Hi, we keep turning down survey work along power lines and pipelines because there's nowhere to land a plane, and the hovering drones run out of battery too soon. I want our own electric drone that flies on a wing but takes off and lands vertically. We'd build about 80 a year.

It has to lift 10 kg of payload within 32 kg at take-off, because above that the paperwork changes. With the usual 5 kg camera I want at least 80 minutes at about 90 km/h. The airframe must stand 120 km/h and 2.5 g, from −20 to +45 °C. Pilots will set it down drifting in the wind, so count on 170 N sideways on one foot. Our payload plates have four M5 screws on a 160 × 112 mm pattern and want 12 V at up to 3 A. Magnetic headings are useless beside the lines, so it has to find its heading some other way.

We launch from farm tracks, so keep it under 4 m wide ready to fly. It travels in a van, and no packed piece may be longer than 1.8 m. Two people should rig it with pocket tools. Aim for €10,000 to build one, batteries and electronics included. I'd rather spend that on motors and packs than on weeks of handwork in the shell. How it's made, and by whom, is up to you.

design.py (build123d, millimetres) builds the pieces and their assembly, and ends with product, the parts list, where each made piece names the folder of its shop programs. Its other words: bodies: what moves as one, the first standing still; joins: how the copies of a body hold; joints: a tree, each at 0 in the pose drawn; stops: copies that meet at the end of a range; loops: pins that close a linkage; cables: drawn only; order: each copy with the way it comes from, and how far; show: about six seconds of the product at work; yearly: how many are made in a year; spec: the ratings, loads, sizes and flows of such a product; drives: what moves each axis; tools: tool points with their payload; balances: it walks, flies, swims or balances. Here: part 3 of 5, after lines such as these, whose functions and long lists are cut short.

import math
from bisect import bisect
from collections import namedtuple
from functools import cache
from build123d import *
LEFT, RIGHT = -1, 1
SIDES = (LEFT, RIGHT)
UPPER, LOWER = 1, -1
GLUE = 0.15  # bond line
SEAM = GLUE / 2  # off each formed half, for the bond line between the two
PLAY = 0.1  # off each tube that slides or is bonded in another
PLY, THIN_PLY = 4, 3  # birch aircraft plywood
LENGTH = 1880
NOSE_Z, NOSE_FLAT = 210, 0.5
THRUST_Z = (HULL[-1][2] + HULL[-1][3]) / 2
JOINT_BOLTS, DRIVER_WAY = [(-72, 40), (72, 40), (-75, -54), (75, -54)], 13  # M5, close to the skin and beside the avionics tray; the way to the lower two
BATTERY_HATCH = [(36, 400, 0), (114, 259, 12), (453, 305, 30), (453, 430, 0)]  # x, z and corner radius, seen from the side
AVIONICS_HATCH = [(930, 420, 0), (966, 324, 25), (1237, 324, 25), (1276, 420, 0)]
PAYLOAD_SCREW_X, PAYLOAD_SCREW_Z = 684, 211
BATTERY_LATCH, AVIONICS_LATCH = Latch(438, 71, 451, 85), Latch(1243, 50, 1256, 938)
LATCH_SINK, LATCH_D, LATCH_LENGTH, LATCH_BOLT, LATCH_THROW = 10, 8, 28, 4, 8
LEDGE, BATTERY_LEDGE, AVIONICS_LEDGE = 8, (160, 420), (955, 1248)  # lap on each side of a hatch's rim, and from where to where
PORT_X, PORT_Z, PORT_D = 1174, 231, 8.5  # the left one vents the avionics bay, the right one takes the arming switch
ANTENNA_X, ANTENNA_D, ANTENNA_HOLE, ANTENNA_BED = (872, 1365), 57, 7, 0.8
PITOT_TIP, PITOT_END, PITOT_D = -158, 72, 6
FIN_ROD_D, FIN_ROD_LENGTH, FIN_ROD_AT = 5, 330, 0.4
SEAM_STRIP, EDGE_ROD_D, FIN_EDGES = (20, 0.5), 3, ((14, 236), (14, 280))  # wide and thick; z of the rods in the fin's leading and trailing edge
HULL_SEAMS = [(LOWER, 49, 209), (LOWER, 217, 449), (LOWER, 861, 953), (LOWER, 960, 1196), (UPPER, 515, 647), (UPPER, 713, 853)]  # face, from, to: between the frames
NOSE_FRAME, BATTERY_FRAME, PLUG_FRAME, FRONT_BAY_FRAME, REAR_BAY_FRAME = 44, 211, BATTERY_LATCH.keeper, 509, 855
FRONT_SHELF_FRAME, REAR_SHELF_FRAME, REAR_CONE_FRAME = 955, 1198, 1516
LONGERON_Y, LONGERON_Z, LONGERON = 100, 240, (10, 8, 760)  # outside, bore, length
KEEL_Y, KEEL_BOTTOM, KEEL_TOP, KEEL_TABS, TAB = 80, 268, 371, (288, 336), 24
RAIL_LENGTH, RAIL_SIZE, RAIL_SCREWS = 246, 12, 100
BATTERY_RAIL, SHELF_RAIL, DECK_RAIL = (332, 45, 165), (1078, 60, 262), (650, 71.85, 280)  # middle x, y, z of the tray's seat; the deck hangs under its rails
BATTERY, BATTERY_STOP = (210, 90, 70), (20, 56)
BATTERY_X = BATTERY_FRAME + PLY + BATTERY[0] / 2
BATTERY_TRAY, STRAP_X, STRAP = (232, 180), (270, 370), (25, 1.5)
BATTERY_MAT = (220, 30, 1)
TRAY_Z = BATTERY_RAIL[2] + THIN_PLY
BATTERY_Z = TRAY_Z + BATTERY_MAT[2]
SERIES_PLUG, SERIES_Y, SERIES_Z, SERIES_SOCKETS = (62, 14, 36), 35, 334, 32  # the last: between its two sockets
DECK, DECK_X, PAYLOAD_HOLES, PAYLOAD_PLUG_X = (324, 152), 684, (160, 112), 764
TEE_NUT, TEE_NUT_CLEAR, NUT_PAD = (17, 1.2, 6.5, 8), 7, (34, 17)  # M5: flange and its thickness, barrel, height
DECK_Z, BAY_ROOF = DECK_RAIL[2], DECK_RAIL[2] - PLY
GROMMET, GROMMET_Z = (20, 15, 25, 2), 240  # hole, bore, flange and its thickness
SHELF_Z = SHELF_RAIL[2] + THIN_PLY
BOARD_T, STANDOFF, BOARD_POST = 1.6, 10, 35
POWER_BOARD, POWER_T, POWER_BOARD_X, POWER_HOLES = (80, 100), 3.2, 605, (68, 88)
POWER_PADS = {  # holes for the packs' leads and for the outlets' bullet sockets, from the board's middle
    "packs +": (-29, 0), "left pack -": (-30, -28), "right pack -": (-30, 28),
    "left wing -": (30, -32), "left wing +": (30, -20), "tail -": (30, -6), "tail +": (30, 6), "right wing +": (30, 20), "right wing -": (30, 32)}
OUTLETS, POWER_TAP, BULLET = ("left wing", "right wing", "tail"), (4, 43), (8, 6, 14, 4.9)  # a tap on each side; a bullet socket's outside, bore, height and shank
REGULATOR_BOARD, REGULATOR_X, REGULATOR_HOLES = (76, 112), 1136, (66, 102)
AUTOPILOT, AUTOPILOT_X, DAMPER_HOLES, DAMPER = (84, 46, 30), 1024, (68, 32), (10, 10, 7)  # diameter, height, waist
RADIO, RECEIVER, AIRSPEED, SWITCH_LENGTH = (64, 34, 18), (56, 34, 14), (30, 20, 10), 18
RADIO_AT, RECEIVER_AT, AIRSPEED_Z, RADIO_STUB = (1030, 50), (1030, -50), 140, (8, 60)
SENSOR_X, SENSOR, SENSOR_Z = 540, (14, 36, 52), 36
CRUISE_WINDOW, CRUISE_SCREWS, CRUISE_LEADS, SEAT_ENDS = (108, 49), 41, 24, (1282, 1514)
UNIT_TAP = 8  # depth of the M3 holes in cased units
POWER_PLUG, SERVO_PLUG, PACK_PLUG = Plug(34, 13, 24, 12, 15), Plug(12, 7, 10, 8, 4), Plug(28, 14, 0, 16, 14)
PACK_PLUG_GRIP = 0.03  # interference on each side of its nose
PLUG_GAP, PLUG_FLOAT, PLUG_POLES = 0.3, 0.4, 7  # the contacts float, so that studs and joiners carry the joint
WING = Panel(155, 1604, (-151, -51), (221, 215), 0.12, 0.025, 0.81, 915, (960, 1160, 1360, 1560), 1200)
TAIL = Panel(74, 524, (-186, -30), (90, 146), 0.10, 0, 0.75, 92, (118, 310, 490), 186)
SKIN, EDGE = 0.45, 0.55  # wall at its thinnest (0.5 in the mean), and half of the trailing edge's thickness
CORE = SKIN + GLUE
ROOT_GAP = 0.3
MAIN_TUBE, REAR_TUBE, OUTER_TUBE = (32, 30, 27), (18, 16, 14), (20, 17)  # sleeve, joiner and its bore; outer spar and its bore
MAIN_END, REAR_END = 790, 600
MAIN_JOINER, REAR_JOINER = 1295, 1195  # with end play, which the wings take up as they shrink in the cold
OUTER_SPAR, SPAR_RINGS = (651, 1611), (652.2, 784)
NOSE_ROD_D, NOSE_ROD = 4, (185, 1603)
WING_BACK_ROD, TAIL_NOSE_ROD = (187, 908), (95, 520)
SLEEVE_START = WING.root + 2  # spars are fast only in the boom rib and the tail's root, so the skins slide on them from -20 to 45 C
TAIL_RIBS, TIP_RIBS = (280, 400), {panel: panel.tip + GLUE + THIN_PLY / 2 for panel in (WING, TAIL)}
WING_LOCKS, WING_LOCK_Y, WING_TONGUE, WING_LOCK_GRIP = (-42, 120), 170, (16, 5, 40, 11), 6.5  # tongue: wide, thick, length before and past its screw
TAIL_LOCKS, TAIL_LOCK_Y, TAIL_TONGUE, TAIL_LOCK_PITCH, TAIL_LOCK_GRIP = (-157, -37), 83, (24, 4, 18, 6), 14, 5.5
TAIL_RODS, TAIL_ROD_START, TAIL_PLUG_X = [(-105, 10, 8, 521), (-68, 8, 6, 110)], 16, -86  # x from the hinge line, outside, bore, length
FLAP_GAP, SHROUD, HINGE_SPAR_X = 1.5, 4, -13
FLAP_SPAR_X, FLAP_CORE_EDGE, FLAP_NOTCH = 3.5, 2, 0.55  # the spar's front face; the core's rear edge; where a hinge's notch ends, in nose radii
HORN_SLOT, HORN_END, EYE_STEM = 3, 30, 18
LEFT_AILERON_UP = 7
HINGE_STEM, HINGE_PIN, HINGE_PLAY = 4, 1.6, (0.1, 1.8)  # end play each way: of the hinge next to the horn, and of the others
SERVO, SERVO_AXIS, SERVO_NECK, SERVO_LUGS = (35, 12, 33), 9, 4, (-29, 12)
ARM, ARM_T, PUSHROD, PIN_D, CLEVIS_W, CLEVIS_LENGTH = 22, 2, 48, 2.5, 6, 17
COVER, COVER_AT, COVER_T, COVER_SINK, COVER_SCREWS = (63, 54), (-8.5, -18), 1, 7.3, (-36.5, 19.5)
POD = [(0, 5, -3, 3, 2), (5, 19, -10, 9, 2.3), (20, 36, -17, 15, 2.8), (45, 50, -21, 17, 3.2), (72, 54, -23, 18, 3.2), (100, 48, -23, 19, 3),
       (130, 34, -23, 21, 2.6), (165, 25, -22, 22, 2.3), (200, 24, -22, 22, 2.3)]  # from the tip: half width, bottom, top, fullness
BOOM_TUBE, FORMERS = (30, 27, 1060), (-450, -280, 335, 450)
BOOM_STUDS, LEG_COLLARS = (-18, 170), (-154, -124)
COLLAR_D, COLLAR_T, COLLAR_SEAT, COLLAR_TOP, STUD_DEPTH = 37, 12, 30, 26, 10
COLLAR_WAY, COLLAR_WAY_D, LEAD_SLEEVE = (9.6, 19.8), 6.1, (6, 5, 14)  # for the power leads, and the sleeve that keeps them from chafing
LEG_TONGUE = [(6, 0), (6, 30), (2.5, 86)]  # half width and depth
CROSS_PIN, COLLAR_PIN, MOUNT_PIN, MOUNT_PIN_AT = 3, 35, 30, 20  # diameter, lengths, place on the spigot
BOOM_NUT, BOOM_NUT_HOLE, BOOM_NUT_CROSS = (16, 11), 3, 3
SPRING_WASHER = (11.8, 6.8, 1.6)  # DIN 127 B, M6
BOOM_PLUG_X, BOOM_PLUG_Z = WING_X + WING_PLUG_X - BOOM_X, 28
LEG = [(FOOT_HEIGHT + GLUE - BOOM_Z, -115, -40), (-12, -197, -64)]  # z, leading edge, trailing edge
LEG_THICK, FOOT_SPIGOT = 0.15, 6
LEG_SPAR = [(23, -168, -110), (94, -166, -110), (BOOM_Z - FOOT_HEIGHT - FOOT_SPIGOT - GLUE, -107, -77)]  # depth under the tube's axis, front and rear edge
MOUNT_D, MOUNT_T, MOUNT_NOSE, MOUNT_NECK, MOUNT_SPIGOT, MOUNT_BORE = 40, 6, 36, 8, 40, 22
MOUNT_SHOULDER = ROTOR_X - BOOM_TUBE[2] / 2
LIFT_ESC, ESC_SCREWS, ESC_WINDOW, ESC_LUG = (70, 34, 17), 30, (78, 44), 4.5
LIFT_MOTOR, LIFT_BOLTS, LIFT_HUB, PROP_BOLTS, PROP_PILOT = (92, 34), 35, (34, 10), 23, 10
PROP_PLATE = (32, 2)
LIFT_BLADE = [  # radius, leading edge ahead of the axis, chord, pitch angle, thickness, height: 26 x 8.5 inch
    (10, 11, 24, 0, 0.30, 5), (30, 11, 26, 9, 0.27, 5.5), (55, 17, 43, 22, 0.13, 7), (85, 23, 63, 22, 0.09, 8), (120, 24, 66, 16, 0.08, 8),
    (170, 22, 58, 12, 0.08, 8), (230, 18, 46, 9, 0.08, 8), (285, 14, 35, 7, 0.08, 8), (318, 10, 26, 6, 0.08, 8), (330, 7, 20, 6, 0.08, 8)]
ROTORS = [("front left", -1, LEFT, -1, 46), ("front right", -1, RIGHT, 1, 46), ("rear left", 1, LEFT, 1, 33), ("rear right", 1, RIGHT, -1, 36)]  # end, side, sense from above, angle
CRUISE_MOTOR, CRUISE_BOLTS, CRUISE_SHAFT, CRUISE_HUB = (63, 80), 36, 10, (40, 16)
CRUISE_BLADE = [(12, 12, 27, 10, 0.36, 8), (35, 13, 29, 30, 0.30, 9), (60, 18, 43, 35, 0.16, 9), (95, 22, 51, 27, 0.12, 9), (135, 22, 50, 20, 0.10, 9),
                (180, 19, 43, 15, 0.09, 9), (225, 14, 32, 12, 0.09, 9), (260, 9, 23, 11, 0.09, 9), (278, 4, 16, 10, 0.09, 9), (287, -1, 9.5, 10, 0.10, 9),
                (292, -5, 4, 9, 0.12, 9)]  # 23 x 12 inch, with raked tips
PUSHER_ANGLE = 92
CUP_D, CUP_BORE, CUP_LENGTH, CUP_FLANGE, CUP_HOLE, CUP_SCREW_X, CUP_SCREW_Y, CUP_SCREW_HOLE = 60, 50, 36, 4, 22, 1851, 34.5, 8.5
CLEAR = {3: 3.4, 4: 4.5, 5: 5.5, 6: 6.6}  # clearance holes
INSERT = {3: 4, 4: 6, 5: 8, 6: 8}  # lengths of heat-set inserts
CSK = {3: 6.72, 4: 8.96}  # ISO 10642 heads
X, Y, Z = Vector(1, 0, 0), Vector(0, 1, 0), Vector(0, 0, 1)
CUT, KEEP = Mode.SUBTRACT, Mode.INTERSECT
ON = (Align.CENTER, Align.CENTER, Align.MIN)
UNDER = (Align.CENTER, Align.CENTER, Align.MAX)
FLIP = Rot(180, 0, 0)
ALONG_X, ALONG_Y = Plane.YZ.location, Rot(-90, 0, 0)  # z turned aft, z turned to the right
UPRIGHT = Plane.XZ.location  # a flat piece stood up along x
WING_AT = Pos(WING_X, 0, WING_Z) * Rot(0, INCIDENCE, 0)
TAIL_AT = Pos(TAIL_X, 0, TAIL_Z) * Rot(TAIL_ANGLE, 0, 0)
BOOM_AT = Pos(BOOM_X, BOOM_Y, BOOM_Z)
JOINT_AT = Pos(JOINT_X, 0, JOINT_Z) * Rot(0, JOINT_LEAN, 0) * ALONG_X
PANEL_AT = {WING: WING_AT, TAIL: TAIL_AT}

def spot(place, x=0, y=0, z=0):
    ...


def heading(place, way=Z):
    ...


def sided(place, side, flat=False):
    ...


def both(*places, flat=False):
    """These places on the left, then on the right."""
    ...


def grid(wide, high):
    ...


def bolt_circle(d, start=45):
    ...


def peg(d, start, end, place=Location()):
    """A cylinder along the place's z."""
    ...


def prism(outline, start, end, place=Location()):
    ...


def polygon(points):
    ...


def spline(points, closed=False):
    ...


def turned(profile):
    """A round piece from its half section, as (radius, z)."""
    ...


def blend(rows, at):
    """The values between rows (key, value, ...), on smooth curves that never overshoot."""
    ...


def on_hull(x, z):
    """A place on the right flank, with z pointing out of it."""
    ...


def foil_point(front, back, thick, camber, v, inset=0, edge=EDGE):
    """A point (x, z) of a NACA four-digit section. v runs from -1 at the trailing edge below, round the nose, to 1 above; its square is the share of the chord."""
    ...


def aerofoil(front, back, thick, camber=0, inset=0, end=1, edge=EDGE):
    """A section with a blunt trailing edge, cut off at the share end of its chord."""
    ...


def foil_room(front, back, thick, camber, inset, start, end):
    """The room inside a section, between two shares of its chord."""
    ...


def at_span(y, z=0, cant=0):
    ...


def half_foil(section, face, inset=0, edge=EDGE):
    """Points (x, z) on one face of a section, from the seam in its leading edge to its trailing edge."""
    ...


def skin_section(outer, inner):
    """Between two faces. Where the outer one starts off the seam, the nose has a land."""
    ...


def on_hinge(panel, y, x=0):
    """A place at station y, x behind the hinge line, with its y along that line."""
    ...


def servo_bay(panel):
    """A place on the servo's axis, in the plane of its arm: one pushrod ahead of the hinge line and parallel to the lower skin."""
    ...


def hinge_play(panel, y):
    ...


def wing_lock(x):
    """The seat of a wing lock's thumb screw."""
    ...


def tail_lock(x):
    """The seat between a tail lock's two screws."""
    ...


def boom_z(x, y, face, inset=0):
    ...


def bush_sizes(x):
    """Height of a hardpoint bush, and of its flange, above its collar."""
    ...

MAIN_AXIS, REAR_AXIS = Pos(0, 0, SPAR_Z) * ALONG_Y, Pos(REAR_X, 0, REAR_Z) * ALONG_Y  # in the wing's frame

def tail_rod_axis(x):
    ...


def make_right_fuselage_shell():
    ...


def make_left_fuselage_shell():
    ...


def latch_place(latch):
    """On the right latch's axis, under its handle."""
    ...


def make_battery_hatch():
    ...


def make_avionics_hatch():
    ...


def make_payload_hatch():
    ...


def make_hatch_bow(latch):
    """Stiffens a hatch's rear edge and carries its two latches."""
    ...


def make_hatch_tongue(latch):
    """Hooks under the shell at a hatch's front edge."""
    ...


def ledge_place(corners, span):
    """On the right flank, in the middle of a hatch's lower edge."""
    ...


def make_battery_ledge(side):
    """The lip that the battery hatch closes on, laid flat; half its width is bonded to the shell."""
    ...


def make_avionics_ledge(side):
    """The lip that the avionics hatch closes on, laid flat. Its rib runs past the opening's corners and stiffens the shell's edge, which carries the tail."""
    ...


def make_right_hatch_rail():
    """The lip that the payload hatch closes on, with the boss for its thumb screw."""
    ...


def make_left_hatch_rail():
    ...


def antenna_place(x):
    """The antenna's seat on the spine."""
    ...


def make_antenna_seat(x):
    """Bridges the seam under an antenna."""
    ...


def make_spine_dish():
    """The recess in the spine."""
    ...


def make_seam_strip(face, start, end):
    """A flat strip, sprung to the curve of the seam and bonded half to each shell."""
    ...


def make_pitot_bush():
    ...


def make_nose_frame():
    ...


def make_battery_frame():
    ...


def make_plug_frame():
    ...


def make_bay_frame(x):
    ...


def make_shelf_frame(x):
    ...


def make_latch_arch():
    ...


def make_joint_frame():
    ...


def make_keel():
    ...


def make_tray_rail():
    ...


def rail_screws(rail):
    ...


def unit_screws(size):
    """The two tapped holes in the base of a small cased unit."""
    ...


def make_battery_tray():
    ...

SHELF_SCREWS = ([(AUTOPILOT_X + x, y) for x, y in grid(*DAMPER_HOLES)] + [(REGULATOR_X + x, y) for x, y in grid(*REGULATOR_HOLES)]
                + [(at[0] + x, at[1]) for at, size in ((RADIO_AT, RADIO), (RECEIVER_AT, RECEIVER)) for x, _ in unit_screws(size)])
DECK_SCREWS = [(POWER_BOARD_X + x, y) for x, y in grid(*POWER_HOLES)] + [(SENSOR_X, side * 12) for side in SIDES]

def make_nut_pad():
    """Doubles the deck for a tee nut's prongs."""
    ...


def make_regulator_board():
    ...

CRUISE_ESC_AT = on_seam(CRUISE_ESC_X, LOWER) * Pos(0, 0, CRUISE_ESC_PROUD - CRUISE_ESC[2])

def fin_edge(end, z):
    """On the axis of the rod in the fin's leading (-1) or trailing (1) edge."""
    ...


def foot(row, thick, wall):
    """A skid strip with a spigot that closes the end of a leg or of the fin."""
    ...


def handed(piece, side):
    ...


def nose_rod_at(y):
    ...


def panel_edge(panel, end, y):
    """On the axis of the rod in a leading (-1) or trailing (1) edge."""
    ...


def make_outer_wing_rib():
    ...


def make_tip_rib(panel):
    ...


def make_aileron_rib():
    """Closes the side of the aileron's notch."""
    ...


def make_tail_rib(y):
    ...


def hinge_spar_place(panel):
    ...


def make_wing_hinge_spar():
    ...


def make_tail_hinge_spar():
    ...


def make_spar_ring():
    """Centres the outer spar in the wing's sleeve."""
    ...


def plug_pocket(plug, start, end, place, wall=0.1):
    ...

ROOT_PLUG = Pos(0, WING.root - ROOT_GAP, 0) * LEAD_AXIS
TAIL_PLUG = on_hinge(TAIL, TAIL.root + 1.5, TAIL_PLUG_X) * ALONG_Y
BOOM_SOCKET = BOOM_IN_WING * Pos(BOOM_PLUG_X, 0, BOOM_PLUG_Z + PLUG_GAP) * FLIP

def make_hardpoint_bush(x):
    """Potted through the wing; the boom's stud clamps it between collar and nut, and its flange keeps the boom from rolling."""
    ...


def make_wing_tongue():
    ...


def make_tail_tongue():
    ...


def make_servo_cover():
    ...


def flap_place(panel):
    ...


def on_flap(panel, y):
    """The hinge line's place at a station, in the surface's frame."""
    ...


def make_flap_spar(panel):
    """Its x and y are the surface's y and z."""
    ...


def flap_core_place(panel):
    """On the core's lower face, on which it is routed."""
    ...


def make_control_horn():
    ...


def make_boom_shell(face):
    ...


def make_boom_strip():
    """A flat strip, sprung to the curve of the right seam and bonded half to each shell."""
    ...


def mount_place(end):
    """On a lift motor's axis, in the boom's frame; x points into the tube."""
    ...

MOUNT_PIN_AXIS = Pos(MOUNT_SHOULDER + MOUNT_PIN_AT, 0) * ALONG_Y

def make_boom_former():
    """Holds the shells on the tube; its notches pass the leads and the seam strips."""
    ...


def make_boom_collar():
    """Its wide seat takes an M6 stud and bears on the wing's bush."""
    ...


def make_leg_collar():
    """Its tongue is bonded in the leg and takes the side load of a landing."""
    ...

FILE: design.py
def make_plug_saddle():
    """Holds the boom's plug on the tube."""
    with BuildPart() as saddle:
        with Locations((0, 0, 10)):
            Box(POWER_PLUG.wide - 10, POWER_PLUG.high + 4, BOOM_PLUG_Z - 14, align=ON)
        Cylinder(BOOM_TUBE[0] / 2 + 2, POWER_PLUG.wide - 10, rotation=(0, 90, 0))
        Cylinder(BOOM_TUBE[0] / 2 + 0.1, POWER_PLUG.wide, rotation=(0, 90, 0), mode=CUT)
        add([plug_pocket(POWER_PLUG, BOOM_PLUG_Z - POWER_PLUG.plug, 40, Location()), peg(CROSS_PIN, -20, 20, ALONG_Y)], mode=CUT)
    return saddle.part


def make_motor_mount():
    """A paddle on a spigot that is bonded and pinned in the boom's tube; x runs from the motor's axis into the tube."""
    r, end, neck = BOOM_TUBE[1] / 2 - GLUE, MOUNT_SHOULDER + MOUNT_SPIGOT, MOUNT_SHOULDER - MOUNT_NECK
    with BuildPart() as mount:
        with BuildSketch():
            add(polygon([(-MOUNT_NOSE, 0), (end - MOUNT_SPIGOT + 4, 0), (end - MOUNT_SPIGOT + 4, MOUNT_BORE / 2), (end, MOUNT_BORE / 2), (end, r - 0.8), (end - 0.8, r), (MOUNT_SHOULDER, r),
                         (MOUNT_SHOULDER, BOOM_TUBE[0] / 2), (neck, BOOM_TUBE[0] / 2), (neck - 5, MOUNT_D / 2), (-MOUNT_NOSE, MOUNT_D / 2)]))
        revolve(axis=Axis.X)
        with Locations(*[(neck, 0, way * (MOUNT_T / 2 + MOUNT_D / 2)) for way in (-1, 1)]):
            Box(100, 50, MOUNT_D, align=(Align.MAX, Align.CENTER, Align.CENTER), mode=CUT)
        with Locations(Pos(0, 0, -MOUNT_T / 2) * FLIP):
            with Locations(*bolt_circle(LIFT_BOLTS)):
                CounterSinkHole(CLEAR[4] / 2, CSK[4] / 2, counter_sink_angle=90)
            with GridLocations(2 * ESC_SCREWS, 0, 2, 1):
                Hole(1.5)  # M3
        add(peg(CROSS_PIN, -20, 20, MOUNT_PIN_AXIS), mode=CUT)
    return mount.part


def make_boom_nut():
    (d, height), hole = BOOM_NUT, BOOM_NUT_HOLE
    with BuildPart() as nut:
        add(turned([(3, 0), (d / 2 - 0.8, 0), (d / 2, 0.8), (d / 2, height - 0.8), (d / 2 - 0.8, height), (3, height)]))  # M6, knurled
        with Locations((0, 0, height - BOOM_NUT_CROSS)):
            Cylinder(hole / 2, d + 2, rotation=(90, 0, 0), mode=CUT)  # for a tommy bar, which tightens it to 4 N m
    return nut.part


# A leg is two moulded shells on a wooden spar, which takes the tongues of its collars. In its frame y points down from the tube's axis.

LEG_AT = Rot(-90, 0, 0)
LEG_ENDS = (-LEG[1][0], -LEG[0][0])


def leg_foil(y):
    return *blend(LEG, -y), LEG_THICK, 0


def leg_z(x, y, inset=0):
    front, back, *_ = section = leg_foil(y)
    aim = x
    for _ in range(4):
        at, z = foil_point(*section, math.sqrt(min(max((aim - front) / (back - front), 0), 1)), inset)
        aim += x - at
    return z


def leg_shoulder():
    """The top edge of a leg's shell, where it meets the boom, run out past both ends."""
    deep = -POD[-1][2]
    front, back, *_ = leg_foil(deep)
    return [(x, GLUE - boom_z(FORMERS[0], max(leg_z(x, deep, SKIN), 0), LOWER)) for x in (front - 8 + (back - front + 16) * k / 24 for k in range(25))]


def make_leg_shell(face):
    edge = leg_shoulder()
    with BuildPart() as shell:
        add(Solid.make_loft([skin_section(half_foil(leg_foil(y), face), half_foil(leg_foil(y), face, SKIN)).moved(at_span(y)) for y in LEG_ENDS], ruled=True))
        add(prism(Face(Wire([spline(edge), *Wire.make_polygon([edge[-1], (edge[-1][0], 0), (edge[0][0], 0), edge[0]], close=False).edges()])), -20, 20), mode=CUT)
    return shell.part


@cache
def leg_spar_plan():
    wide, deep = COLLAR_T + 2 * GLUE, LEG_TONGUE[-1][1] + 3
    with BuildSketch() as plan:
        add(polygon([(back, y) for y, _, back in LEG_SPAR] + [(front, y) for y, front, _ in LEG_SPAR[::-1]]))
        fillet(plan.vertices().sort_by_distance((LEG_SPAR[1][2], LEG_SPAR[1][0], 0))[0], 60)
        with Locations(*[(x, 0) for x in LEG_COLLARS]):
            RectangleRounded(wide, 2 * deep, 4, mode=CUT)
    return plan.sketch.face()


def make_leg_spar(face):
    """Half of a leg's spar, with the grain along it."""
    with BuildPart() as spar:
        add(Solid.make_loft([foil_room(*leg_foil(y), CORE, 0.03, 0.75).moved(at_span(y)) for y in LEG_ENDS], ruled=True))
        add(prism(leg_spar_plan(), *sorted((face * SEAM, face * 20))), mode=KEEP)
    return spar.part


def make_leg_foot():
    return foot((0, LEG[0][1], LEG[0][2]), LEG_THICK, SKIN)


# ======== Bought parts ========

def make_tube(outside, bore, length):
    """Tube or rod, cut to length."""
    with BuildPart() as tube:
        with BuildSketch():
            Circle(outside / 2)
            if bore:
                Circle(bore / 2, mode=CUT)
        extrude(amount=length)
    return tube.part

@cache
def make_screw(kind, d, length):
    r = d / 2
    head = {"ISO4762": lambda: [(r, 0), (0.75 * d + 0.5, 0), (0.75 * d + 0.5, d), (0, d)],
            "ISO7380": lambda: [(r, 0), (0.95 * d, 0), (0.95 * d, 0.08 * d), (0.72 * d, 0.38 * d), (0.39 * d, 0.55 * d), (0, 0.55 * d)],
            "ISO10642": lambda: [(r, r - CSK[d] / 2), (CSK[d] / 2, 0), (0, 0)],
            "TAPPING": lambda: [(r, 0), (2.1, 0), (2.1, 1), (1.4, 1.8), (0, 1.8)]}[kind]()
    tip = [(0.2, -length), (r, 1.8 - length)] if kind == "TAPPING" else [(0.38 * d, -length), (r, 0.12 * d - length)]
    with BuildPart() as screw:
        add(turned([(0, -length), *tip, *head]))
        with BuildSketch(Plane.XY.offset(head[-1][1])):
            RegularPolygon(0.4 * d if kind == "ISO4762" else 0.32 * d, 6, major_radius=False)
        extrude(amount=-0.35 * d, mode=CUT)
    return screw.part


def make_thumb_screw():
    with BuildPart() as screw:
        Cylinder(8, 3.5, align=ON)
        with Locations((0, 0, 1.75)), PolarLocations(8, 24):
            Box(0.6, 0.6, 3.5, rotation=(0, 0, 45), mode=CUT)
        Cylinder(2, 12, align=UNDER)
    return screw.part


def make_stud(d, length):
    return turned([(0, -length), (0.4 * d, -length), (d / 2, 0.1 * d - length), (d / 2, 0), (0, 0)])


def make_insert(d):
    return turned([(d / 2, -INSERT[d]), (d / 2 + 0.5, -INSERT[d]), (d / 2 + 0.5, 0), (d / 2, 0)])


def make_ring(outside, bore, thick):
    return turned([(bore / 2, 0), (outside / 2, 0), (outside / 2, thick), (bore / 2, thick)])


def make_hexagon(flats, bore, height):
    with BuildPart() as hexagon:
        with BuildSketch():
            RegularPolygon(flats / 2, 6, major_radius=False)
            Circle(bore / 2, mode=CUT)
        extrude(amount=height)
    return hexagon.part


def make_tee_nut():
    flange, thick, barrel, height = TEE_NUT
    return turned([(2.5, thick - height), (barrel / 2, thick - height), (barrel / 2, 0), (flange / 2, 0), (flange / 2, thick), (2.5, thick)])


def make_spring_pin(length):
    r = CROSS_PIN / 2
    with BuildPart() as pin:
        add(turned([(r - 0.6, -length / 2), (r - 0.2, -length / 2), (r, 0.6 - length / 2), (r, length / 2 - 0.6), (r - 0.2, length / 2), (r - 0.6, length / 2)]))
        Box(CROSS_PIN, 0.4, length, align=(Align.MIN, Align.CENTER, Align.CENTER), mode=CUT)
    return pin.part


def make_bullet_socket():
    outside, bore, height, shank = BULLET
    return turned([(0, -POWER_T - 1), (shank / 2, -POWER_T - 1), (shank / 2, 0), (outside / 2, 0), (outside / 2, height), (bore / 2, height), (bore / 2, 2), (0, 2)])


def make_board_post():
    with BuildPart() as post:
        add(make_hexagon(5.5, 3, BOARD_POST))
        add(peg(3, -6, BOARD_POST - 8))
    return post.part


def make_spring_washer():
    outside, _, thick = SPRING_WASHER
    with BuildPart() as washer:
        add(make_ring(*SPRING_WASHER))
        with Locations((outside / 2, 0, thick / 2)):
            Box(outside / 2, 0.4, 4 * thick, rotation=(30, 0, 0), mode=CUT)
    return washer.part


def make_grommet():
    hole, bore, flange, lip = (*(d / 2 for d in GROMMET[:3]), GROMMET[3])
    with BuildPart() as grommet:
        add(turned([(bore, -lip), (flange, -lip), (flange, 0), (hole, 0), (hole, THIN_PLY), (flange, THIN_PLY), (flange, THIN_PLY + lip), (bore, THIN_PLY + lip)]))
        fillet(grommet.edges().filter_by(GeomType.CIRCLE).filter_by(lambda edge: edge.radius > hole + 1), 0.4 * lip)
    return grommet.part


def make_propeller_nut():
    with BuildPart() as nut:
        add(make_hexagon(16, CRUISE_SHAFT, 8.4))
        add(turned([(5, 8.4), (7.5, 8.4), (6.4, 11.4), (5, 11.4)]))
    return nut.part


# ---- Outrunner motors

def windings(hub, outside, teeth, start, end):
    with BuildPart() as stator:
        with BuildSketch(Plane.XY.offset(start)):
            Circle(outside / 2)
            Circle(hub / 2, mode=CUT)
            with PolarLocations(outside * 0.44, teeth):
                Rectangle(outside * 0.24, 2, mode=CUT)
        extrude(amount=end - start)
    return stator.part


def make_lift_motor_base():
    with BuildPart() as base:
        add(turned([(8.5, 0), (42, 0), (44, 2), (44, 5), (22, 5), (22, 8), (15, 8), (15, 24), (12, 24), (12, 18), (10.5, 18), (10.5, 9), (12, 9), (12, 3), (8.5, 3)]))
        with Locations(*bolt_circle(LIFT_BOLTS)):
            Cylinder(2, 8, align=ON, mode=CUT)
        with Locations(*bolt_circle(66)):
            Cylinder(7, 5, align=ON, mode=CUT)
    return base.part


def make_lift_motor_windings():
    return windings(30, 81, 24, 8, 24)


def make_lift_motor_bearing():
    return make_ring(24, 12.04, 6)  # 6901


def make_lift_motor_bell():
    r = LIFT_MOTOR[0] / 2
    with BuildPart() as bell:
        add(turned([(0, 1), (7.5, 1), (7.5, 2.95), (6, 2.95), (6, 24.05), (7.5, 24.05), (7.5, 25), (41, 25), (41, 7), (r, 7), (r, 25.5), (r - 1.5, 25.5), (r - 1.5, 27), (0, 27)]))
        with Locations((0, 0, 25)), PolarLocations(30, 6):
            Cylinder(9, 2, align=ON, mode=CUT)
    return bell.part


def make_lift_motor_cap():
    r, seat = LIFT_MOTOR[0] / 2, LIFT_MOTOR[1]
    with BuildPart() as cap:
        add(turned([(0, 27), (r - 1.5, 27), (r - 1.5, 25.5), (r, 25.5), (r, 30), (r - 1, 31), (17, 31), (16, seat), (PROP_PILOT / 2 - 0.05, seat), (PROP_PILOT / 2 - 0.05, seat + 4), (0, seat + 4)]))
        with Locations((0, 0, seat)), Locations(*bolt_circle(PROP_BOLTS, 0)):
            Cylinder(1.5, 6, align=UNDER, mode=CUT)
    return cap.part


def make_cruise_motor_base():
    with BuildPart() as base:
        add(turned([(0, 0), (33, 0), (33, 11), (31, 13), (12, 13), (12, 62), (9.5, 62), (9.5, 57), (8, 57), (8, 11), (9.5, 11), (9.5, 6), (7.5, 6), (7.5, 2), (0, 2)]))
        with Locations(*bolt_circle(CRUISE_BOLTS)):
            Cylinder(2, 9, align=ON, mode=CUT)
        with Locations((0, 0, 7)), PolarLocations(33, 8, 22.5):
            Box(10, 12, 5, mode=CUT)  # air outlets
    return base.part


def make_cruise_motor_windings():
    return windings(24, 53, 12, 16, 60)


def make_cruise_motor_bearing():
    return make_ring(19, 10.04, 5)  # 6800


def make_cruise_motor_bell():
    r, seat = CRUISE_MOTOR[0] / 2, CRUISE_MOTOR[1]
    with BuildPart() as bell:
        add(turned([(0, 3), (6.5, 3), (6.5, 5.95), (5, 5.95), (5, 62.05), (6.5, 62.05), (6.5, 64), (27, 64), (27, 14), (r, 14), (r, 64), (r - 5, 70), (13, 71), (13, 75), (15, 76), (15, seat),
                    (5, seat), (5, seat + 32), (0, seat + 32)]))
        with Locations((0, 0, 63)), PolarLocations(20.5, 6):
            Cylinder(4.5, 10, align=ON, mode=CUT)
    return bell.part


@cache
def propeller(rows, hub, bore, bolts=()):
    """Two blades that thrust along z when they turn anticlockwise about it."""
    sections = [aerofoil(-ahead, chord - ahead, thick, 0.04 * (thick < 0.2), edge=0.3).moved(Plane((r, 0, z), -Y, -X).location * Rot(0, 0, -angle))
                for r, ahead, chord, angle, thick, z in rows]
    blade = Solid.make_loft(sections)
    with BuildPart() as screw:
        Cylinder(hub[0] / 2, hub[1], align=ON)
        with PolarLocations(0, 2):
            add(blade)
        Cylinder(bore / 2, hub[1], align=ON, mode=CUT)
        if bolts:
            with Locations(*bolts):
                Cylinder(1.6, hub[1], align=ON, mode=CUT)
    return screw.part


def make_lift_propeller(sense):
    return handed(propeller(tuple(LIFT_BLADE), LIFT_HUB, PROP_PILOT, tuple(bolt_circle(PROP_BOLTS, 0))), sense)


def make_cruise_propeller():
    """Thrusts toward its motor when it turns anticlockwise, seen from behind, which tightens its nut."""
    with BuildPart() as pusher:
        add(propeller(tuple(CRUISE_BLADE), CRUISE_HUB, CRUISE_SHAFT + 0.1).mirror(Plane.XY.offset(CRUISE_HUB[1] / 2)))
    return pusher.part


def make_propeller_plate():
    with BuildPart() as plate:
        with BuildSketch():
            Circle(PROP_PLATE[0] / 2)
            Circle(PROP_PILOT / 2, mode=CUT)
            with Locations(*bolt_circle(PROP_BOLTS, 0)):
                Circle(CLEAR[3] / 2, mode=CUT)
        extrude(amount=PROP_PLATE[1])
    return plate.part


# ---- Servos and linkages. The servo's output turns about z

def make_servo_case():
    length, thick, height = SERVO
    with BuildPart() as case:
        with BuildSketch(Plane.XY.offset(-SERVO_NECK)):
            with Locations((SERVO_AXIS - length / 2, 0)):
                RectangleRounded(length, thick, 1.5)
        extrude(amount=-height)
        with BuildSketch(Plane.XZ):
            with Locations((SERVO_AXIS - length / 2, -SERVO_NECK - height / 2)):
                Rectangle(length + 12, 8)
            with Locations(*[(x, -SERVO_NECK - height / 2) for x in SERVO_LUGS]):
                Circle(1.2, mode=CUT)
        extrude(amount=1, both=True)
        add([peg(6.06, -SERVO_NECK - 6, 0), peg(9, -SERVO_NECK - 8.1, -SERVO_NECK - 6)], mode=CUT)
    return case.part


def make_servo_output():
    """The splined shaft with its arm."""
    with BuildPart() as output:
        with BuildSketch():
            Circle(4.5)
            with Locations((ARM / 2, 0)):
                SlotCenterToCenter(ARM, 6)
            with Locations((ARM, 0)):
                Circle(PIN_D / 2 + 0.025, mode=CUT)
        extrude(amount=ARM_T / 2, both=True)
        add([peg(9, -SERVO_NECK + 0.5, 0), peg(6, -SERVO_NECK - 7, 0), peg(8.6, -SERVO_NECK - 8.05, -SERVO_NECK - 6.05)])
    return output.part


def make_clevis():
    with BuildPart() as clevis:
        with BuildSketch():
            Circle(3)
            Rectangle(9, 6, align=(Align.MIN, Align.CENTER))
            Circle(PIN_D / 2 + 0.025, mode=CUT)
        extrude(amount=CLEVIS_W / 2, both=True)
        Box(14, 8, ARM_T + 0.2, mode=CUT)
        add(peg(5.6, 8, CLEVIS_LENGTH, ALONG_X))
        add(peg(3, 9, CLEVIS_LENGTH, ALONG_X), mode=CUT)  # M3
    return clevis.part


def make_clevis_pin():
    r, groove = PIN_D / 2, -CLEVIS_W - 0.1
    return turned([(0, groove - 1.5), (r - 0.3, groove - 1.5), (r, groove - 1.2), (r, groove - 0.55), (0.95, groove - 0.55), (0.95, groove), (r, groove), (r, 0), (2.25, 0), (2.25, 1), (0, 1)])


def make_e_clip():
    with BuildPart() as clip:
        with BuildSketch():
            Circle(2.25)
            Circle(0.95, mode=CUT)
            Rectangle(3, 1.64, align=(Align.MIN, Align.CENTER), mode=CUT)
        extrude(amount=0.5)
    return clip.part


def make_hinge_fork(play):
    gap = 2 + 2 * play
    with BuildPart() as fork:
        with BuildSketch(Plane.XZ):
            Circle(2.3)
            Rectangle(5, 3.6, align=(Align.MAX, Align.CENTER))
        extrude(amount=gap / 2 + 1.4, both=True)
        Box(6.4, gap, 6, mode=CUT)
        Cylinder(HINGE_PIN / 2, gap + 1.8, rotation=(90, 0, 0))
        add(peg(HINGE_STEM, HINGE_SPAR_X - 4, -4.5, ALONG_X))
    return fork.part


def make_hinge_eye():
    with BuildPart() as eye:
        with BuildSketch(Plane.XZ):
            Circle(2.3)
            Rectangle(4, 3, align=(Align.MIN, Align.CENTER))
            Circle(HINGE_PIN / 2 + 0.03, mode=CUT)
        extrude(amount=1, both=True)
        add(peg(HINGE_STEM, 3.2, EYE_STEM, ALONG_X))
    return eye.part


def make_latch_barrel():
    with BuildPart() as barrel:
        add(peg(LATCH_D, 7.2 - LATCH_LENGTH, 7.2, ALONG_X))
        add(peg(LATCH_BOLT + 0.1, 9 - LATCH_LENGTH, 8, ALONG_X), mode=CUT)
        with BuildSketch():
            with Locations((-LATCH_THROW / 2, 0)):
                SlotCenterToCenter(LATCH_THROW, 3.1)
        extrude(amount=LATCH_D, mode=CUT)
    return barrel.part


def make_latch_bolt():
    reach = BATTERY_LATCH.keeper + PLY - BATTERY_LATCH.x
    with BuildPart() as bolt:
        add(turned([(0, -8), (LATCH_BOLT / 2, -8), (LATCH_BOLT / 2, reach - 1), (LATCH_BOLT / 2 - 1, reach), (0, reach)]).moved(ALONG_X))
        Cylinder(1.5, LATCH_SINK + 10, align=ON)
    return bolt.part



def make_unit(size, screws, depth=UNIT_TAP, fins=(0, 0)):
    """A cased unit that stands on z = 0 and has tapped M3 holes in its base."""
    with BuildPart() as unit:
        with BuildSketch():
            RectangleRounded(*size[:2], 3)
        extrude(amount=size[2])
        if fins[0]:
            with Locations((0, 0, size[2])), GridLocations(0, size[1] / (fins[0] + 1), 1, fins[0]):
                Box(size[0], 2.5, fins[1], align=UNDER, mode=CUT)
        with Locations(*screws):
            Cylinder(1.5, depth, align=ON, mode=CUT)
    return unit.part


def make_autopilot():
    with BuildPart() as autopilot:
        add(make_unit((*AUTOPILOT[:2], 16), grid(*DAMPER_HOLES), 6))
        Box(38, 38, AUTOPILOT[2], align=ON)  # the inertial unit
    return autopilot.part


def make_arming_switch():
    """A panel button on an M8 barrel."""
    return turned([(0, -SWITCH_LENGTH), (3, -SWITCH_LENGTH), (3, -12), (4, -12), (4, 0), (5.5, 0), (5.5, 0.5), (4.5, 1.2), (3, 1.2), (3, 2), (0, 2)])


def make_nut(flats, bore, height):
    r, edge = flats / 2, flats / 16
    with BuildPart() as nut:
        add(make_hexagon(flats, bore, height))
        add(turned([(0, 0), (r - 0.05, 0), (1.2 * r, edge), (1.2 * r, height - edge), (r - 0.05, height), (0, height)]), mode=KEEP)
    return nut.part


def make_airspeed_sensor():
    with BuildPart() as sensor:
        add(make_unit(AIRSPEED, unit_screws(AIRSPEED)))
        with GridLocations(8, 0, 2, 1):
            Cylinder(1.5, AIRSPEED[2] + 7, align=ON)
    return sensor.part


def make_current_sensor():
    with BuildPart() as sensor:
        add(make_unit(SENSOR, [(0, side * 12) for side in SIDES]))
        with Locations((0, 0, SENSOR_Z)):
            Cylinder(11, SENSOR[0], rotation=(0, 90, 0), mode=CUT)
    return sensor.part


def make_controller(size, screws, fins):
    """Two screws hold it from the side of its fins."""
    with BuildPart() as controller:
        add(make_unit(size, [(-screws, 0), (screws, 0)], fins=fins))
        with GridLocations(2 * screws, 0, 2, 1):
            Cylinder(CLEAR[3] / 2, 5, align=ON, mode=CUT)
            with Locations((0, 0, ESC_LUG)):
                Cylinder(3.5, size[2], align=ON, mode=CUT)
    return controller.part


def make_radio():
    with BuildPart() as radio:
        add(make_unit(RADIO, unit_screws(RADIO), fins=(5, 4)))
        add(peg(RADIO_STUB[0], RADIO[2] - 5, RADIO[2] + RADIO_STUB[1], Pos(-20, 0)))  # its aerial; the skin passes radio waves
    return radio.part


def make_damper():
    """Gel between two plates. Four under the autopilot ring at 25 Hz, a third of the rotors' speed in hover."""
    d, height, waist = DAMPER
    return turned([(1.5, 0), (d / 2, 0), (d / 2, 1), (waist / 2, 2.5), (waist / 2, height - 2.5), (d / 2, height - 1), (d / 2, height), (1.5, height), (1.5, height + 5), (0, height + 5),
                   (0, 5), (1.5, 5)])


def make_battery():
    with BuildPart() as pack:
        Box(*BATTERY, align=ON)
        fillet(pack.edges().filter_by(Axis.X), 5)
    return pack.part


def make_battery_mat():
    with BuildPart() as mat:
        Box(*BATTERY_MAT, align=ON)
    return mat.part


def make_battery_strap():
    """Round the four packs, their tray and its rails."""
    top, tray, rail = BATTERY_Z + 2 * BATTERY[2], BATTERY_TRAY[1] / 2, BATTERY_RAIL[1] + RAIL_SIZE / 2
    right = [(rail, BATTERY_RAIL[2] - RAIL_SIZE), (tray, BATTERY_RAIL[2]), (tray, top - 2.9), (tray - 2.9, top)]
    loop = polygon(right + [(-y, z) for y, z in right[::-1]])
    with BuildPart() as strap:
        with BuildSketch():
            add(loop)
            offset(amount=STRAP[1])
            add(loop, mode=CUT)
        extrude(amount=STRAP[0] / 2, both=True)
    return strap.part


PACK_SOCKETS = [Pos(end * SERIES_SOCKETS / 2, 0, -SERIES_PLUG[2] / 2) * FLIP for end in (-1, 1)]


def make_series_plug():
    """Takes the plugs of two packs and joins them through its fuse."""
    wide, high, length = SERIES_PLUG
    with BuildPart() as plug:
        Box(wide, high, length)
        with Locations((0, 0, -PLY / 2)):
            Box(wide + 6, high + 6, 2, align=UNDER)
        add([prism(plug_nose(PACK_PLUG, -PACK_PLUG_GRIP), -PACK_PLUG.nose - 0.5, 0, place) for place in PACK_SOCKETS], mode=CUT)
    return plug.part


def plug_nose(plug, play):
    """Keyed by two cut corners."""
    x, y = plug.wide / 2 - 2 + play, plug.high / 2 - 1.5 + play
    return polygon([(-x, -y), (x - 1.2, -y), (x, 1.2 - y), (x, y - 1.2), (x - 1.2, y), (-x, y)])


def make_socket(plug):
    with BuildPart() as socket:
        Box(plug.wide, plug.high, plug.socket, align=UNDER)
        add(prism(plug_nose(plug, PLUG_FLOAT), -plug.nose - 0.5, 0), mode=CUT)
    return socket.part


def make_plug(plug):
    with BuildPart() as body:
        with Locations((0, 0, PLUG_GAP)):
            Box(plug.wide, plug.high, plug.plug, align=ON)
        add(prism(plug_nose(plug, 0), -plug.nose, 1))
    return body.part


def make_pylon_socket():
    """Its leads leave at the side."""
    with BuildPart() as socket:
        add(make_socket(POWER_PLUG))
        for way in (-1, 1):
            add([peg(d, POWER_PLUG.high / 2 - 4, POWER_PLUG.high, Pos(x, 0, 5 - POWER_PLUG.socket) * Rot(90 * way, 0, 0)) for x, d in ((-PLUG_POLES, 6.2), (0, 3), (PLUG_POLES, 6.2))], mode=CUT)
    return socket.part


def make_pylon_plug():
    """Its leads leave at both ends, along the boom."""
    with BuildPart() as plug:
        add(make_plug(POWER_PLUG))
        for way in (-1, 1):
            add([peg(d, POWER_PLUG.wide / 2 - 6, POWER_PLUG.wide, Pos(0, y, PLUG_GAP + z) * Rot(0, 90 * way, 0)) for y, z, d in ((-3.5, 7, 4.7), (0, 3, 2.7), (3.5, 7, 4.7))], mode=CUT)
    return plug.part


def make_pitot_tube():
    r = PITOT_D / 2
    with BuildPart() as tube:
        add(turned([(0.75, PITOT_TIP), (1.5, PITOT_TIP), (r, PITOT_TIP + 6), (r, PITOT_END), (0, PITOT_END), (0, PITOT_TIP + 20), (0.75, PITOT_TIP + 20)]))
    return tube.part


def make_antenna():
    r = ANTENNA_D / 2
    with BuildPart() as antenna:
        with BuildSketch(Plane.XZ):
            with BuildLine():
                Polyline((r, 13), (r, 10), (19, 3), (11, 3), (11, 0), (3, 0), (3, -14), (0, -14), (0, 20))
                ThreePointArc((0, 20), (15, 18.2), (r, 13))
            make_face()
        revolve(axis=Axis.Z)
    return antenna.part


# ======== Where each copy stands. Lists run left to right, then front to rear. ========

HERE = Location()
ENDS = (-1, 1)
HANDS = {LEFT: "Left", RIGHT: "Right"}
WINGS = {side: sided(WING_AT, side) for side in SIDES}
TAILS = {side: sided(TAIL_AT, side) for side in SIDES}


def frame_at(x):
    return Pos(x, 0, 0) * ALONG_X


def on(places, *offsets):
    """Each offset on each place."""
    return [place * offset for place in places for offset in offsets]


def laid(a, b):
    """The place and the length of a rod from a to b."""
    return Plane(a, z_dir=b - a).location, round((b - a).length)


def spread(points, z=0):
    return [Pos(x, y, z) for x, y in points]


# ---- Fuselage
KEELS = both(Pos(0, KEEL_Y, 0) * UPRIGHT, flat=True)
LONGERONS = both(Pos(BATTERY_FRAME - 8, LONGERON_Y, LONGERON_Z) * ALONG_X)
RAILS = both(Pos(*BATTERY_RAIL)) + both(Pos(*DECK_RAIL) * FLIP) + both(Pos(*SHELF_RAIL))
RAIL_INSERTS = on(RAILS[2:], *[Pos(end * RAIL_SCREWS, 0) for end in ENDS])
DECK_WASHERS = on(spread(rail_screws(DECK_RAIL), BAY_ROOF), FLIP)
TRAY_SCREWS = on(DECK_WASHERS, Pos(0, 0, 0.5)) + spread(rail_screws(SHELF_RAIL), SHELF_Z)
UNDER_DECK = on(spread(DECK_SCREWS, BAY_ROOF), FLIP)
GROMMETS = [Pos(0, 0, GROMMET_Z) * frame_at(x) for x in (FRONT_SHELF_FRAME, REAR_SHELF_FRAME)]
LEAD_SLEEVES = [frame_at(x) * Pos(side * COLLAR_WAY[0], COLLAR_WAY[1], -LEAD_SLEEVE[2] / 2) for x in BOOM_STUDS for side in SIDES]
UNDER_SHELF = on(spread(SHELF_SCREWS, SHELF_RAIL[2]), FLIP)
STANDOFFS = spread(DECK_SCREWS[:4], DECK_Z) + spread(SHELF_SCREWS[4:8], SHELF_Z)
BOARD_POSTS = on(STANDOFFS[4:], Pos(0, 0, STANDOFF + BOARD_T))
BOARD_SCREWS = on(STANDOFFS[:4], Pos(0, 0, STANDOFF + POWER_T)) + on(BOARD_POSTS, Pos(0, 0, BOARD_POST + BOARD_T))
POWER_BOARD_AT = Pos(POWER_BOARD_X, 0, DECK_Z + STANDOFF)
BULLETS = on([POWER_BOARD_AT], *spread([POWER_PADS[f"{name} {pole}"] for name in OUTLETS for pole in "+-"], POWER_T))
REGULATORS = {side: Pos(REGULATOR_X, 0, SHELF_Z + STANDOFF + (BOARD_T + BOARD_POST) * (side == RIGHT)) for side in SIDES}
AUTOPILOT_AT = Pos(AUTOPILOT_X, 0, SHELF_Z + DAMPER[1])
AIRSPEED_AT = Pos(0, 0, AIRSPEED_Z) * frame_at(BATTERY_FRAME) * FLIP
AIRSPEED_SCREWS = on([AIRSPEED_AT], *on(spread(unit_screws(AIRSPEED), -PLY), FLIP))
BATTERIES = both(*[Pos(BATTERY_X, BATTERY[1] / 2, BATTERY_Z + layer * BATTERY[2]) for layer in (0, 1)])
SERIES_PLUGS = both(Pos(PLUG_FRAME + PLY / 2, SERIES_Y, SERIES_Z) * ALONG_X)
LATCHES = both(latch_place(BATTERY_LATCH)) + both(latch_place(AVIONICS_LATCH))
LEDGES = both(ledge_place(BATTERY_HATCH, BATTERY_LEDGE)) + both(ledge_place(AVIONICS_HATCH, AVIONICS_LEDGE))
PAYLOAD_SCREWS = both(on_hull(PAYLOAD_SCREW_X, PAYLOAD_SCREW_Z))
ANTENNAS = [antenna_place(x) for x in ANTENNA_X]
SWITCH_AT = on_hull(PORT_X, PORT_Z)
PITOT_AT = Pos(0, 0, NOSE_Z) * ALONG_X
PAYLOAD_SOCKET = Pos(PAYLOAD_PLUG_X, 0, BAY_ROOF) * FLIP
ROOT_Y = WING.root - ROOT_GAP


def centred(axis, length):
    return WING_AT * axis * Pos(0, 0, -length / 2)


# ---- Tail cone and pusher
CRUISE_ESC_INSERTS = on([CRUISE_ESC_AT], *[Pos(end * CRUISE_SCREWS, 0) for end in ENDS])
FIN_NOSE_ROD, FIN_BACK_ROD = (laid(*[fin_edge(end, z) for z in span]) for end, span in zip(ENDS, FIN_EDGES))
JOINT_INSERTS = on([JOINT_AT], *on(spread(JOINT_BOLTS), FLIP))
CUP_AT = Pos(LENGTH, 0, THRUST_Z) * ALONG_X
CUP_SCREWS = both(Pos(CUP_SCREW_X, CUP_SCREW_Y, THRUST_Z) * ALONG_Y)
CRUISE_AT = CUP_AT * Pos(0, 0, CUP_FLANGE)
PUSHER_AT = CRUISE_AT * Pos(0, 0, CRUISE_MOTOR[1]) * Rot(0, 0, PUSHER_ANGLE)

# ---- Wings and tail panels
WING_LOCK_SEATS = both(*[WING_AT * wing_lock(x) for x in WING_LOCKS])
TAIL_LOCK_SEATS = both(*[TAIL_AT * tail_lock(x) for x in TAIL_LOCKS])
TAIL_LOCK_SCREWS = on(TAIL_LOCK_SEATS, *[Pos(end * TAIL_LOCK_PITCH / 2, 0) for end in ENDS])
WING_TONGUES = both(*[WING_AT * wing_lock(x) * Pos(0, 0, -WING_LOCK_GRIP - WING_TONGUE[1] / 2) for x in WING_LOCKS], flat=True)
TAIL_TONGUES = both(*[TAIL_AT * tail_lock(x) * Pos(0, 0, -TAIL_LOCK_GRIP - TAIL_TONGUE[1] / 2) for x in TAIL_LOCKS], flat=True)
TAIL_RIB_PLACES = [both(TAIL_AT * at_span(y), flat=True) for y in TAIL_RIBS]
TIP_RIB_PLACES = {panel: both(PANEL_AT[panel] * at_span(y), flat=True) for panel, y in TIP_RIBS.items()}
HINGE_SPARS = {panel: both(PANEL_AT[panel] * hinge_spar_place(panel), flat=True) for panel in (WING, TAIL)}
WING_NOSE = laid(*map(nose_rod_at, NOSE_ROD))
WING_BACK, TAIL_NOSE = laid(*[panel_edge(WING, 1, y) for y in WING_BACK_ROD]), laid(*[panel_edge(TAIL, -1, y) for y in TAIL_NOSE_ROD])
TAIL_ROD_PLACES = [both(TAIL_AT * tail_rod_axis(x)) for x, *_ in TAIL_RODS]


def along_wing(axis, *starts):
    return both(*[WING_AT * axis * Pos(0, 0, y) for y in starts])


Linkage = namedtuple("Linkage", "name panel side surface hinge bay horn arm rod forks eyes")


def linkage(name, panel, side, pose=0):
    """Servo arm and horn are parallel and equally long, so the surface turns as the servo does."""
    hinge, bay, swing = on_hinge(panel, panel.servo), servo_bay(panel), Rot(0, -pose, 0)
    horn, arm = hinge * swing, hinge * Pos((hinge.inverse() * bay).position) * swing
    eye = spot(arm, z=-ARM)
    rod = Plane(eye, spot(horn, z=-ARM) - eye, heading(hinge, Y)).location
    placed = lambda place, flat=False: sided(PANEL_AT[panel] * place, side, flat)
    surface = horn * hinge.inverse() * flap_place(panel)
    return Linkage(name, panel, side, PANEL_AT[panel] * surface, placed(hinge), bay, placed(horn * UPRIGHT, True), placed(arm * ALONG_Y * Rot(0, 0, 90)), placed(rod),
                   [placed(on_hinge(panel, y)) for y in panel.hinges], [placed(surface * on_flap(panel, y)) for y in panel.hinges])


def in_bay(link, place, flat=False):
    return sided(PANEL_AT[link.panel] * link.bay * place, link.side, flat)


LINKS = [linkage("left aileron", WING, LEFT, LEFT_AILERON_UP), linkage("right aileron", WING, RIGHT), linkage("left ruddervator", TAIL, LEFT), linkage("right ruddervator", TAIL, RIGHT)]
FLAPS = [sided(link.surface, link.side) for link in LINKS]
FLAP_CORES = [sided(link.surface * flap_core_place(link.panel), link.side) for link in LINKS]
FLAP_SPARS = [sided(link.surface * frame_at(FLAP_SPAR_X + THIN_PLY / 2), link.side, flat=True) for link in LINKS]
SERVO_SCREWS = [in_bay(link, Pos(x, -SERVO_NECK - SERVO[2] / 2, -1) * FLIP) for link in LINKS for x in SERVO_LUGS]
COVER_SCREW_PLACES = [in_bay(link, Pos(x, COVER_AT[1], -COVER_SINK) * FLIP) for link in LINKS for x in COVER_SCREWS]
CLEVISES = on([link.rod for link in LINKS], HERE, Pos(PUSHROD, 0) * Rot(0, 0, 180))
PUSHROD_LENGTH = PUSHROD - 20
HINGES = [[(fork, eye) for link in LINKS for y, fork, eye in zip(link.panel.hinges, link.forks, link.eyes) if hinge_play(link.panel, y) == play] for play in HINGE_PLAY]

# ---- Booms and lift rotors
BOOMS = both(BOOM_AT)
LEGS = on(BOOMS, LEG_AT)
BUSHES = [on(BOOMS, Pos(x, 0, COLLAR_TOP)) for x in BOOM_STUDS]
STUD_LENGTHS = [STUD_DEPTH + bush_sizes(x)[0] + 8 for x in BOOM_STUDS]
BOOM_WASHERS = on(BOOMS, *[Pos(x, 0, COLLAR_TOP + bush_sizes(x)[0]) for x in BOOM_STUDS])
BOOM_NUTS = on(BOOM_WASHERS, Pos(0, 0, SPRING_WASHER[2]))
MOUNTS = [sided(BOOM_AT * mount_place(end), side) for _, end, side, *_ in ROTORS]
MOTORS = on(MOUNTS, Pos(0, 0, MOUNT_T / 2))
UNDER_MOUNTS = on(MOUNTS, Pos(0, 0, -MOUNT_T / 2) * FLIP)
BELLS = [motor * Rot(0, 0, angle) for motor, (*_, angle) in zip(MOTORS, ROTORS)]
PROPELLERS = on(BELLS, Pos(0, 0, LIFT_MOTOR[1]))
PROP_PLATES = on(PROPELLERS, Pos(0, 0, LIFT_HUB[1]))
BLIND_PLUGS, PYLON_PLUGS = [JOINT_AT] + both(WING_AT * ROOT_PLUG), both(WING_AT * BOOM_SOCKET)  # tail joint and wing roots; pylons
SERVO_PLUGS = both(TAIL_AT * TAIL_PLUG)

TUBES = {  # outside, bore, length
    "Longeron": LONGERON, "Main centre sleeve": (*MAIN_TUBE[:2], 2 * ROOT_Y), "Rear centre sleeve": (*REAR_TUBE[:2], 2 * ROOT_Y),
    "Main joiner": (MAIN_TUBE[1] - PLAY, MAIN_TUBE[2], MAIN_JOINER), "Rear joiner": (REAR_TUBE[1] - PLAY, REAR_TUBE[2], REAR_JOINER),
    "Main wing sleeve": (*MAIN_TUBE[:2], MAIN_END - SLEEVE_START), "Rear wing sleeve": (*REAR_TUBE[:2], REAR_END - SLEEVE_START),
    "Outer spar": (*OUTER_TUBE, OUTER_SPAR[1] - OUTER_SPAR[0]),
    "Tail spar": TAIL_RODS[0][1:], "Tail peg": TAIL_RODS[1][1:], "Fin rod": (FIN_ROD_D, 0, FIN_ROD_LENGTH)}
EDGE_RODS = {"Leading edge rod": (NOSE_ROD_D, 0, WING_NOSE[1]), "Trailing edge rod": (EDGE_ROD_D, 0, WING_BACK[1]), "Tail edge rod": (EDGE_ROD_D, 0, TAIL_NOSE[1]),
             "Fin nose rod": (EDGE_ROD_D, 0, FIN_NOSE_ROD[1]), "Fin back rod": (EDGE_ROD_D, 0, FIN_BACK_ROD[1])}


if __name__ == "__main__":
    tube = {name: make_tube(*size) for name, size in (TUBES | EDGE_RODS).items()}
    keel, rail, battery, strap, series_plug = make_keel(), make_tray_rail(), make_battery(), make_battery_strap(), make_series_plug()
    barrel, bolt, antenna, thumb_screw, damper = make_latch_barrel(), make_latch_bolt(), make_antenna(), make_thumb_screw(), make_damper()
    insert, standoff = {d: make_insert(d) for d in INSERT}, make_hexagon(5.5, 3, STANDOFF)
    joint_washer, deck_washer, spring_washer, cruise_bearing = make_ring(10, 5.3, 1), make_ring(7, 3.2, 0.5), make_spring_washer(), make_cruise_motor_bearing()
    payload_nut, nut_pad, grommet, board_post, regulator, pack_plug = make_tee_nut(), make_nut_pad(), make_grommet(), make_board_post(), make_regulator_board(), make_plug(PACK_PLUG)
    socket, plug, servo_socket, servo_plug = make_socket(POWER_PLUG), make_plug(POWER_PLUG), make_socket(SERVO_PLUG), make_plug(SERVO_PLUG)
    outer_rib, aileron_rib, tail_rib = make_outer_wing_rib(), make_aileron_rib(), [make_tail_rib(y) for y in TAIL_RIBS]
    wing_spar, tail_spar, spar_ring, wing_tongue, tail_tongue = make_wing_hinge_spar(), make_tail_hinge_spar(), make_spar_ring(), make_wing_tongue(), make_tail_tongue()
    bush, stud = [make_hardpoint_bush(x) for x in BOOM_STUDS], [make_stud(6, length) for length in STUD_LENGTHS]
    servo, output, cover, horn, fork, eye = make_servo_case(), make_servo_output(), make_servo_cover(), make_control_horn(), [make_hinge_fork(play) for play in HINGE_PLAY], make_hinge_eye()
    clevis, pushrod, jam_nut, pin, clip = make_clevis(), make_stud(3, PUSHROD_LENGTH), make_nut(5.5, 3, 2.4), make_clevis_pin(), make_e_clip()
    boom_top, boom_bottom, former, boom_collar, saddle = make_boom_shell(UPPER), make_boom_shell(LOWER), make_boom_former(), make_boom_collar(), make_plug_saddle()
    tip_rib, flap_spar = {panel: make_tip_rib(panel) for panel in PANEL_AT}, {panel: make_flap_spar(panel) for panel in PANEL_AT}
    leg_shell, leg_spar = {face: make_leg_shell(face) for face in (UPPER, LOWER)}, {face: make_leg_spar(face) for face in (UPPER, LOWER)}
    mount, boom_nut, leg_foot, controller = make_motor_mount(), make_boom_nut(), make_leg_foot(), make_controller(LIFT_ESC, ESC_SCREWS, (6, 4))
    leg_collar, boom_strip, collar_pin, mount_pin = make_leg_collar(), make_boom_strip(), make_spring_pin(COLLAR_PIN), make_spring_pin(MOUNT_PIN)
    pylon_socket, pylon_plug, bullet, lead_sleeve = make_pylon_socket(), make_pylon_plug(), make_bullet_socket(), make_tube(*LEAD_SLEEVE)
    base, coils, bearing, bell, cap = make_lift_motor_base(), make_lift_motor_windings(), make_lift_motor_bearing(), make_lift_motor_bell(), make_lift_motor_cap()
    clockwise, anticlockwise, plate = make_lift_propeller(-1), make_lift_propeller(1), make_propeller_plate()

    assembly = Compound(children=[
        HERE * make_left_fuselage_shell(),  # Left fuselage shell-1
        HERE * make_right_fuselage_shell(),  # Right fuselage shell-1
        HERE * make_battery_hatch(),  # Battery hatch-1
        HERE * make_avionics_hatch(),  # Avionics hatch-1
        HERE * make_payload_hatch(),  # Payload hatch-1
        HERE * make_hatch_bow(BATTERY_LATCH),  # Battery hatch bow-1
        HERE * make_hatch_bow(AVIONICS_LATCH),  # Avionics hatch bow-1
        HERE * make_hatch_tongue(BATTERY_LATCH),  # Battery hatch tongue-1
        HERE * make_hatch_tongue(AVIONICS_LATCH),  # Avionics hatch tongue-1
        *[place * barrel for place in LATCHES],  # Latch barrel
        *[place * bolt for place in LATCHES],  # Latch bolt
        LEDGES[0] * make_battery_ledge(LEFT),  # Left battery ledge-1
        LEDGES[1] * make_battery_ledge(RIGHT),  # Right battery ledge-1
        LEDGES[2] * make_avionics_ledge(LEFT),  # Left avionics ledge-1
        LEDGES[3] * make_avionics_ledge(RIGHT),  # Right avionics ledge-1
        HERE * make_left_hatch_rail(),  # Left hatch rail-1
        HERE * make_right_hatch_rail(),  # Right hatch rail-1
        *[place * insert[4] for place in on(PAYLOAD_SCREWS, Pos(0, 0, -2))],  # Hatch insert
        *[place * thumb_screw for place in PAYLOAD_SCREWS + WING_LOCK_SEATS],  # Thumb screw, lock patch
        HERE * make_antenna_seat(ANTENNA_X[0]),  # Front antenna seat-1
        HERE * make_antenna_seat(ANTENNA_X[1]),  # Rear antenna seat-1
        *[place * insert[6] for place in on(ANTENNAS, Pos(0, 0, -2))],  # Antenna insert
        *[place * antenna for place in ANTENNAS],  # Antenna
        HERE * make_spine_dish(),  # Spine dish-1
        HERE * make_seam_strip(*HULL_SEAMS[0]),  # Seam strip A-1
        HERE * make_seam_strip(*HULL_SEAMS[1]),  # Seam strip B-1
        HERE * make_seam_strip(*HULL_SEAMS[2]),  # Seam strip C-1
        HERE * make_seam_strip(*HULL_SEAMS[3]),  # Seam strip D-1
        HERE * make_seam_strip(*HULL_SEAMS[4]),  # Seam strip E-1
        HERE * make_seam_strip(*HULL_SEAMS[5]),  # Seam strip F-1
        PITOT_AT * make_pitot_bush(),  # Pitot bush-1
        PITOT_AT * make_pitot_tube(),  # Pitot tube-1
        frame_at(NOSE_FRAME) * make_nose_frame(),  # Nose frame-1
        frame_at(BATTERY_FRAME) * make_battery_frame(),  # Battery frame-1
        frame_at(PLUG_FRAME) * make_plug_frame(),  # Plug frame-1
        frame_at(FRONT_BAY_FRAME) * make_bay_frame(FRONT_BAY_FRAME),  # Front bay frame-1
        frame_at(REAR_BAY_FRAME) * make_bay_frame(REAR_BAY_FRAME),  # Rear bay frame-1
        frame_at(FRONT_SHELF_FRAME) * make_shelf_frame(FRONT_SHELF_FRAME),  # Front shelf frame-1
        frame_at(REAR_SHELF_FRAME) * make_shelf_frame(REAR_SHELF_FRAME),  # Rear shelf frame-1
        *[place * grommet for place in GROMMETS],  # Grommet
        frame_at(AVIONICS_LATCH.keeper) * make_latch_arch(),  # Latch arch-1
        JOINT_AT * Pos(0, 0, -PLY) * make_joint_frame(),  # Joint frame-1
        *[place * keel for place in KEELS],  # Keel
        *[place * tube["Longeron"] for place in LONGERONS],  # Longeron
        *[place * rail for place in RAILS],  # Tray rail
        *[place * insert[3] for place in RAIL_INSERTS],  # Rail insert
        centred(MAIN_AXIS, 2 * ROOT_Y) * tube["Main centre sleeve"],  # Main centre sleeve-1
        centred(REAR_AXIS, 2 * ROOT_Y) * tube["Rear centre sleeve"],  # Rear centre sleeve-1
        centred(MAIN_AXIS, MAIN_JOINER) * tube["Main joiner"],  # Main joiner-1
        centred(REAR_AXIS, REAR_JOINER) * tube["Rear joiner"],  # Rear joiner-1

        Pos(BATTERY_RAIL[0], 0, BATTERY_RAIL[2]) * make_battery_tray(),  # Battery tray-1
        *[place * make_battery_mat() for place in both(Pos(*BATTERY_RAIL[:2], TRAY_Z))],  # Battery mat
